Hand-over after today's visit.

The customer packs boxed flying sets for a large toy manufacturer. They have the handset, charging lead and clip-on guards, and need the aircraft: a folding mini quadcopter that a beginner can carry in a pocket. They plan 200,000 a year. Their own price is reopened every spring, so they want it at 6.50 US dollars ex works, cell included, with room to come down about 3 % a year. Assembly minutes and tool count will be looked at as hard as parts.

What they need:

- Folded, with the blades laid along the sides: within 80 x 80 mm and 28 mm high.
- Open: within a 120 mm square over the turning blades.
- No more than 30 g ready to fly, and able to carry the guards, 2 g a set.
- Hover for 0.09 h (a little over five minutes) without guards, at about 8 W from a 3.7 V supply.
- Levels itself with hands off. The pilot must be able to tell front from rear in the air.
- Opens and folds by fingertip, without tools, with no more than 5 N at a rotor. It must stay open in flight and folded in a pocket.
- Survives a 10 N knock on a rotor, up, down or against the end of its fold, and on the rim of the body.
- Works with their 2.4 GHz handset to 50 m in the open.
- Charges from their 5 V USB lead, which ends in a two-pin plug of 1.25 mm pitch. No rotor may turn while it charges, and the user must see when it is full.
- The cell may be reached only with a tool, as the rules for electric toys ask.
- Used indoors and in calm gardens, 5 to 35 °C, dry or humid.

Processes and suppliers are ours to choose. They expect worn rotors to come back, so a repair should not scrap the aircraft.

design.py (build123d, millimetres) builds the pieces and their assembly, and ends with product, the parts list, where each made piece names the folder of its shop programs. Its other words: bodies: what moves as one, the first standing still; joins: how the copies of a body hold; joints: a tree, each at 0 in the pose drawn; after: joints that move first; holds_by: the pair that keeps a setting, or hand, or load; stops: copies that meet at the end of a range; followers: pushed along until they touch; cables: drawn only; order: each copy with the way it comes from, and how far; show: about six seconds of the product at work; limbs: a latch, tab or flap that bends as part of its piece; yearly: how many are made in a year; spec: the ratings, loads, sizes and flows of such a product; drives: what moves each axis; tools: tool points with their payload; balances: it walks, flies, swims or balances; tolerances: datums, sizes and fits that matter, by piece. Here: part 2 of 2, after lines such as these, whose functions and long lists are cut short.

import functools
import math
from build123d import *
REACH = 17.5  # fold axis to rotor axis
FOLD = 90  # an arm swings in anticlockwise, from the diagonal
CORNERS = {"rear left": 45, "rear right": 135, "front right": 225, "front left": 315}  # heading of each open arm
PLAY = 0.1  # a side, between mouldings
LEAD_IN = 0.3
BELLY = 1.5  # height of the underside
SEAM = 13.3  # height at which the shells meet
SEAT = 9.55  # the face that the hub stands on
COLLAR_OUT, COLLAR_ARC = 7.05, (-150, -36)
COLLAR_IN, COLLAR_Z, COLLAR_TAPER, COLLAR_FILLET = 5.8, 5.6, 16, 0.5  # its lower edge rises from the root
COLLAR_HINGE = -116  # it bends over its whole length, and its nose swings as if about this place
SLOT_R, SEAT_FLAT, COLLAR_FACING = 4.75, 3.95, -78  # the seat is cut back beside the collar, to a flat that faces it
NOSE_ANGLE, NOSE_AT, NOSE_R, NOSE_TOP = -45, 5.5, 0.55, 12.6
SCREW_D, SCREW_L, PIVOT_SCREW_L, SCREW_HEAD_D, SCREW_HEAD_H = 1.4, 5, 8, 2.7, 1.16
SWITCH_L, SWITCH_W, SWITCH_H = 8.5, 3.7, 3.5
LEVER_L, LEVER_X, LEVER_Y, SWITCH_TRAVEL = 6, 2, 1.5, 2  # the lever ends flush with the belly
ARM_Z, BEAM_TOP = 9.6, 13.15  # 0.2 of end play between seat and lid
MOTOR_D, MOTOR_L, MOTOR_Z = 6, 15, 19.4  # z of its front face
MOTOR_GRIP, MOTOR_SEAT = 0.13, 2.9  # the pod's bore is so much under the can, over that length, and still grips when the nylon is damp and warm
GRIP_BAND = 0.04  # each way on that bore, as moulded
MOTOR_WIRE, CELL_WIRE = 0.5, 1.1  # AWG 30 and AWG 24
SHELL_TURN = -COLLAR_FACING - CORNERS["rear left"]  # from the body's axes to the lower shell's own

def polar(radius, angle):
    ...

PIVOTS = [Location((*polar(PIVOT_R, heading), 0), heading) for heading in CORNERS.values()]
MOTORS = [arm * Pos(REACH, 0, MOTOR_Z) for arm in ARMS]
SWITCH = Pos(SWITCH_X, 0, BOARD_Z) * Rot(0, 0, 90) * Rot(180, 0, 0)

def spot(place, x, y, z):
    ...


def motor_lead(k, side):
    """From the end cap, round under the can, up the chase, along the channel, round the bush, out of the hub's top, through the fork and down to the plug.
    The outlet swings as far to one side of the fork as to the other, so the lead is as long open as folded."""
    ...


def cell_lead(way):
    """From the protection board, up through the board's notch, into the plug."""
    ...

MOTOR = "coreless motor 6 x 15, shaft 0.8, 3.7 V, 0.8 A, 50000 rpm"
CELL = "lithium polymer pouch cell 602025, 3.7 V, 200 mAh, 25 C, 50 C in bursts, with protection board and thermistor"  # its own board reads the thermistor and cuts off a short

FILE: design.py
SLIDE_SWITCH = "slide switch SPDT, 8.5 x 3.7, 2 mm travel, lever 6"  # SS12D00G6
PROPELLERS = ["Black propeller CCW-1", "Black propeller CW-1", "Yellow propeller CCW-1", "Yellow propeller CW-1"]
LEAD_COLOURS = [("white", "black"), ("red", "blue")]  # plus and minus, of an anticlockwise and of a clockwise motor
UP, DOWN = [0, 0, 1], [0, 0, -1]
KNOCK = 10
UNITS = [(k, k + 1, name) for k, name in enumerate(CORNERS)]
OPEN = {f"{name} fold": -FOLD for name in CORNERS}


def collar_box(pivot):
    """Round the free length of a collar, in the lower shell."""
    place, half = Rot(0, 0, SHELL_TURN) * pivot * Rot(0, 0, COLLAR_FACING), COLLAR_IN + LEAD_IN
    a, b = spot(place, SEAT_FLAT + PLAY / 2, -half, COLLAR_Z), spot(place, COLLAR_OUT + PLAY, half, SEAM + PLAY)
    return [list(map(min, a, b)), list(map(max, a, b))]


def spin(turns):
    return {f"{name} rotor": 360 * turns * (1 if k % 2 == 0 else -1) for k, _, name in UNITS}


product = {
    "name": "Folding mini quadcopter",
    "yearly": 200000,
    "pieces": {
        "Lower shell": {"folder": "lower_shell", "material": "ABS", "finish": "#26262c plastic"},
        "Upper shell": {"folder": "upper_shell", "material": "ABS", "finish": "#26262c plastic"},
        "Lens": {"folder": "lens", "material": "PC", "finish": "#55585e plastic"},
        "Arm": {"folder": "arm", "material": "PA6", "finish": "#26262c plastic"},
        "Arm cover": {"folder": "arm_cover", "material": "PA6", "finish": "#26262c plastic"},
        "Black propeller CCW": {"folder": "propeller_ccw", "material": "PP", "finish": "#2c2c34 plastic"},
        "Black propeller CW": {"folder": "propeller_cw", "material": "PP", "finish": "#2c2c34 plastic"},
        "Yellow propeller CCW": {"folder": "propeller_ccw", "material": "PP", "finish": "#f2e65a plastic"},
        "Yellow propeller CW": {"folder": "propeller_cw", "material": "PP", "finish": "#f2e65a plastic"},
        "Flight board": {"folder": "flight_board", "material": "FR4", "finish": "green plastic"},
        "Antenna": {"folder": "antenna", "material": "copper", "finish": "copper"},
        "Insulating film": {"folder": "film", "material": "PET", "finish": "clear"},
        "Cell pad": {"folder": "cell_pad", "material": "foam", "finish": "black foam"},
        "Motor can": {"bought": MOTOR, "material": "steel, nickel plated", "finish": "nickel", "grams": 0.8},
        "Motor magnet": {"bought": MOTOR, "material": "neodymium magnet", "finish": "dark grey paint", "grams": 0.55},
        "Motor end cap": {"bought": MOTOR, "material": "nylon", "finish": "white plastic", "grams": 0.05},
        "Motor shaft": {"bought": MOTOR, "material": "stainless steel", "finish": "steel", "grams": 0.07},
        "Motor winding": {"bought": MOTOR, "material": "copper", "finish": "copper", "grams": 0.3},
        "Cell": {"bought": CELL, "material": "foil pouch, lithium polymer", "finish": "silver foil", "grams": 5.3},
        "Cell protection board": {"bought": CELL, "material": "circuit board under polyimide tape", "finish": "#d99a1c plastic", "grams": 0.4},
        "Switch body": {"bought": SLIDE_SWITCH, "material": "zinc steel", "finish": "zinc steel", "grams": 0.24},
        "Switch lever": {"bought": SLIDE_SWITCH, "material": "pom", "finish": "black plastic", "grams": 0.04},
        "Charging socket": {"bought": "socket PicoBlade 53048-0210, 2 way, 1.25 mm, 1 A", "material": "nylon", "finish": "#e6dcc8 plastic", "grams": 0.07},
        "Cell socket": {"bought": "socket Hirose DF65-4P, 4 way, 1.7 mm, 4 A a contact", "material": "nylon", "finish": "#e6dcc8 plastic", "grams": 0.09},
        "Cell plug": {"bought": "keyed plug Hirose DF65-4S, 4 way, 1.7 mm, AWG 24, 4 A a contact", "material": "nylon", "finish": "white plastic", "grams": 0.07},
        "Motor socket": {"bought": "socket JST ACH BM02B, 2 way, 1.2 mm, 2 A", "material": "nylon", "finish": "#e6dcc8 plastic", "grams": 0.03},
        "Motor plug": {"bought": "keyed plug JST ACHR-02V, 2 way, 1.2 mm, 2 A", "material": "nylon", "finish": "white plastic", "grams": 0.02},
        "Screw": {"bought": f"TAPPING {SCREW_D}x{SCREW_L}"},
        "Pivot screw": {"bought": f"TAPPING {SCREW_D}x{PIVOT_SCREW_L}"},
    },
    "bodies": {
        "frame": ["Lower shell-1", "Upper shell-1"],
        **{f"{name} arm": [f"Arm-{n}", f"Arm cover-{n}", f"Motor can-{n}", f"Motor magnet-{n}", f"Motor end cap-{n}"] for _, n, name in UNITS},
        **{f"{name} propeller": [f"Motor shaft-{n}", f"Motor winding-{n}", PROPELLERS[k]] for k, n, name in UNITS},
        "lever": ["Switch lever-1"],
    },
    "joins": [
        *[[f"Motor can-{n}", f"Arm-{n}", "press"] for _, n, _ in UNITS],
        *[[f"Arm cover-{n}", f"Arm-{n}", "snap"] for _, n, _ in UNITS],
        *[[PROPELLERS[k], f"Motor shaft-{n}", "press"] for k, n, _ in UNITS],
        ["Cell pad-1", "Lower shell-1", "glue"], ["Cell-1", "Cell pad-1", "glue"], ["Insulating film-1", "Cell-1", "glue"],  # pad and film are self-adhesive
        *[[part, "Flight board-1", "solder"] for part in ("Antenna-1", "Switch body-1", "Charging socket-1", "Cell socket-1", *[f"Motor socket-{n}" for _, n, _ in UNITS])],
        ["Cell plug-1", "Cell socket-1", "press"],
        *[[f"Motor plug-{n}", f"Motor socket-{n}", "press"] for _, n, _ in UNITS],
    ],
    "joints": [
        *[{"name": f"{name} fold", "type": "hinge", "on": "frame", "moves": f"{name} arm", "at": spot(PIVOTS[k], 0, 0, BEAM_TOP), "axis": UP, "range": [-FOLD, 0],
           "holds_by": [f"{name} detent", f"Arm-{n}"], "after": dict(list(OPEN.items())[:k])} for k, n, name in UNITS],
        *[{"name": f"{name} rotor", "type": "hinge", "on": f"{name} arm", "moves": f"{name} propeller", "at": spot(MOTORS[k], 0, 0, 0), "axis": UP, "after": OPEN} for k, _, name in UNITS],
        {"name": "power switch", "type": "slide", "on": "frame", "moves": "lever", "at": spot(SWITCH, 0, 0, SWITCH_H), "axis": [0, 1, 0], "range": [0, SWITCH_TRAVEL],
         "holds_by": ["Switch body-1", "Switch lever-1"]},
    ],
    "stops": [
        *[{"joint": f"{name} fold", "at": at, "between": [f"Arm-{n}", "Lower shell-1"]} for _, n, name in UNITS for at in (-FOLD, 0)],
        *[{"joint": "power switch", "at": at, "between": ["Switch lever-1", "Switch body-1"]} for at in (0, SWITCH_TRAVEL)],
    ],
    "limbs": [{"name": f"{name} detent", "of": "Lower shell-1", "box": collar_box(PIVOTS[k]), "at": spot(PIVOTS[k], *polar((COLLAR_IN + COLLAR_OUT) / 2, COLLAR_HINGE), (SEAT + SEAM) / 2),
               "axis": DOWN, "range": [0, 7]} for k, _, name in UNITS],
    "followers": [{"joint": f"{name} detent", "between": [f"{name} detent", f"Arm-{n}"], "toward": -1} for _, n, name in UNITS],
    # 0.7 mN m an ampere: 0.5 at 0.8 A and 20,000 rpm, where a propeller lifts 10 g; 1.0 stalled. It hovers at 16,400 rpm.
    "drives": [{"joint": f"{name} rotor", "by": [f"Motor can-{n}", f"Motor shaft-{n}"], "rated": 0.0005, "peak": 0.001, "speed": 120000, "brake": False} for _, n, name in UNITS],
    "tools": [{"on": "Lower shell-1", "at": [0, 0, BELLY], "payload_kg": 0.002}],
    "balances": True,
    "tolerances": {"Arm": {"features": [{"at": [REACH, (MOTOR_D - MOTOR_GRIP) / 2, MOTOR_Z - MOTOR_SEAT / 2], "size": [-GRIP_BAND, GRIP_BAND]}]}},
    # VBAT  3.7 V from the cell, 2.2 A hovering, 3.3 A flat out and 6 A with all four stalled. The cell gives 5 A, and 10 A for ten seconds;
    #       two red and two black leads to J1 bear 8 A. By the shunt R18 the controller stops, within half a second, motors that draw more than their throttle asks.
    # VUSB  5 V from the USB lead at the charging socket J6; the charger U5 feeds VBAT from it with 0.2 A, up to 4.2 V, and lights D8 until the cell is full.
    # VSW   3.7 V, 6 A at most, from VBAT through the main MOSFET Q5: motors, regulator and lights. The power switch SW1 turns Q5 on;
    #       with the switch off, or the USB lead plugged in, no motor has a supply.
    # +3V0  3.0 V, 40 mA, from VSW through U4: controller U1, gyro and accelerometer U2 (I2C), radio U3 (SPI, antenna on J7).
    # Motors, 0.8 A each and 1.5 A stalled: rear left Q1 and J2, rear right Q2 and J3, front right Q3 and J4, front left Q4 and J5;
    #       5.7 A low-side MOSFETs with freewheel diodes, 2 A plugs, and one pair of leads each through the hub. No brakes, encoders or fans.
    "cables": [
        *[{"d": MOTOR_WIRE, "finish": f"{colour} plastic", "through": motor_lead(k, side)} for k, _, _ in UNITS for side, colour in zip((1, -1), LEAD_COLOURS[k % 2])],
        *[{"d": CELL_WIRE, "finish": f"{colour} plastic", "through": cell_lead(way)} for way, colour in enumerate(("red", "red", "black", "black"))],
    ],
    "order": [
        {"put": ["Lower shell-1"]},
        {"put": ["Cell pad-1"], "from": UP, "travel": 15},
        {"put": ["Cell-1", "Cell protection board-1"], "from": UP, "travel": 15},
        {"put": ["Insulating film-1"], "from": UP, "travel": 10},
        {"group": "board", "steps": [
            {"put": ["Flight board-1"]},
            {"put": ["Cell socket-1", "Charging socket-1", *[f"Motor socket-{n}" for _, n, _ in UNITS]], "from": UP, "travel": 6},
            {"put": ["Antenna-1"], "from": UP, "travel": 8},
            {"put": ["Switch body-1", "Switch lever-1"], "from": DOWN, "travel": 10}]},
        {"put": ["@board"], "from": UP, "travel": 15},
        {"put": ["Screw-1", "Screw-2"], "from": UP, "travel": 10},
        {"put": ["Lens-1", "Cell plug-1"], "from": UP, "travel": 10},
        *[step for _, n, name in UNITS for step in (
            {"group": name, "steps": [
                {"put": [f"Arm-{n}"]},
                {"put": [f"Motor {part}-{n}" for part in ("can", "magnet", "end cap", "shaft", "winding")], "from": DOWN, "travel": 20},
                {"put": [f"Arm cover-{n}"], "from": DOWN, "travel": 15}]},
            {"put": [f"@{name}"], "from": UP, "travel": 20})],
        # each plug is on its motor's leads, which are laid round the bush and out of the hub's top before the cover goes on, and now into the fork
        {"put": [f"Motor plug-{n}" for _, n, _ in UNITS], "from": UP, "travel": 8},
        {"put": ["Upper shell-1"], "from": UP, "travel": 15},
        {"put": [f"Pivot screw-{n}" for _, n, _ in UNITS], "from": DOWN, "travel": 16},
        {"put": PROPELLERS, "from": UP, "travel": 8},
    ],
    "show": [
        {"move": OPEN, "seconds": 1.5},
        {"move": {"power switch": SWITCH_TRAVEL}, "seconds": 0.4},
        {"light": True, "seconds": 0.3},
        {"move": spin(8), "seconds": 3, "steady": True},
        {"move": {"power switch": 0}, "seconds": 0.3},
        {"light": False, "seconds": 0.1},
        {"move": {joint: 0 for joint in OPEN}, "seconds": 1.2},
    ],
    "spec": {"grams": 24, "volts": 3.7, "watts": 8, "run_hours": 0.09,
             # a finger or a knock on a pod: up, down, and against the stops; and on the end of a collar
             "loads": [*[{"on": "Arm-1", "newtons": KNOCK, "way": way, "at": spot(MOTORS[0], 0, 0, 0)} for way in (UP, DOWN)], {"joint": "rear left fold", "newtons": KNOCK},
                       {"on": "Lower shell-1", "newtons": KNOCK, "way": DOWN, "at": spot(PIVOTS[0], *polar((COLLAR_IN + COLLAR_OUT) / 2, NOSE_ANGLE), SEAM)}]},
}
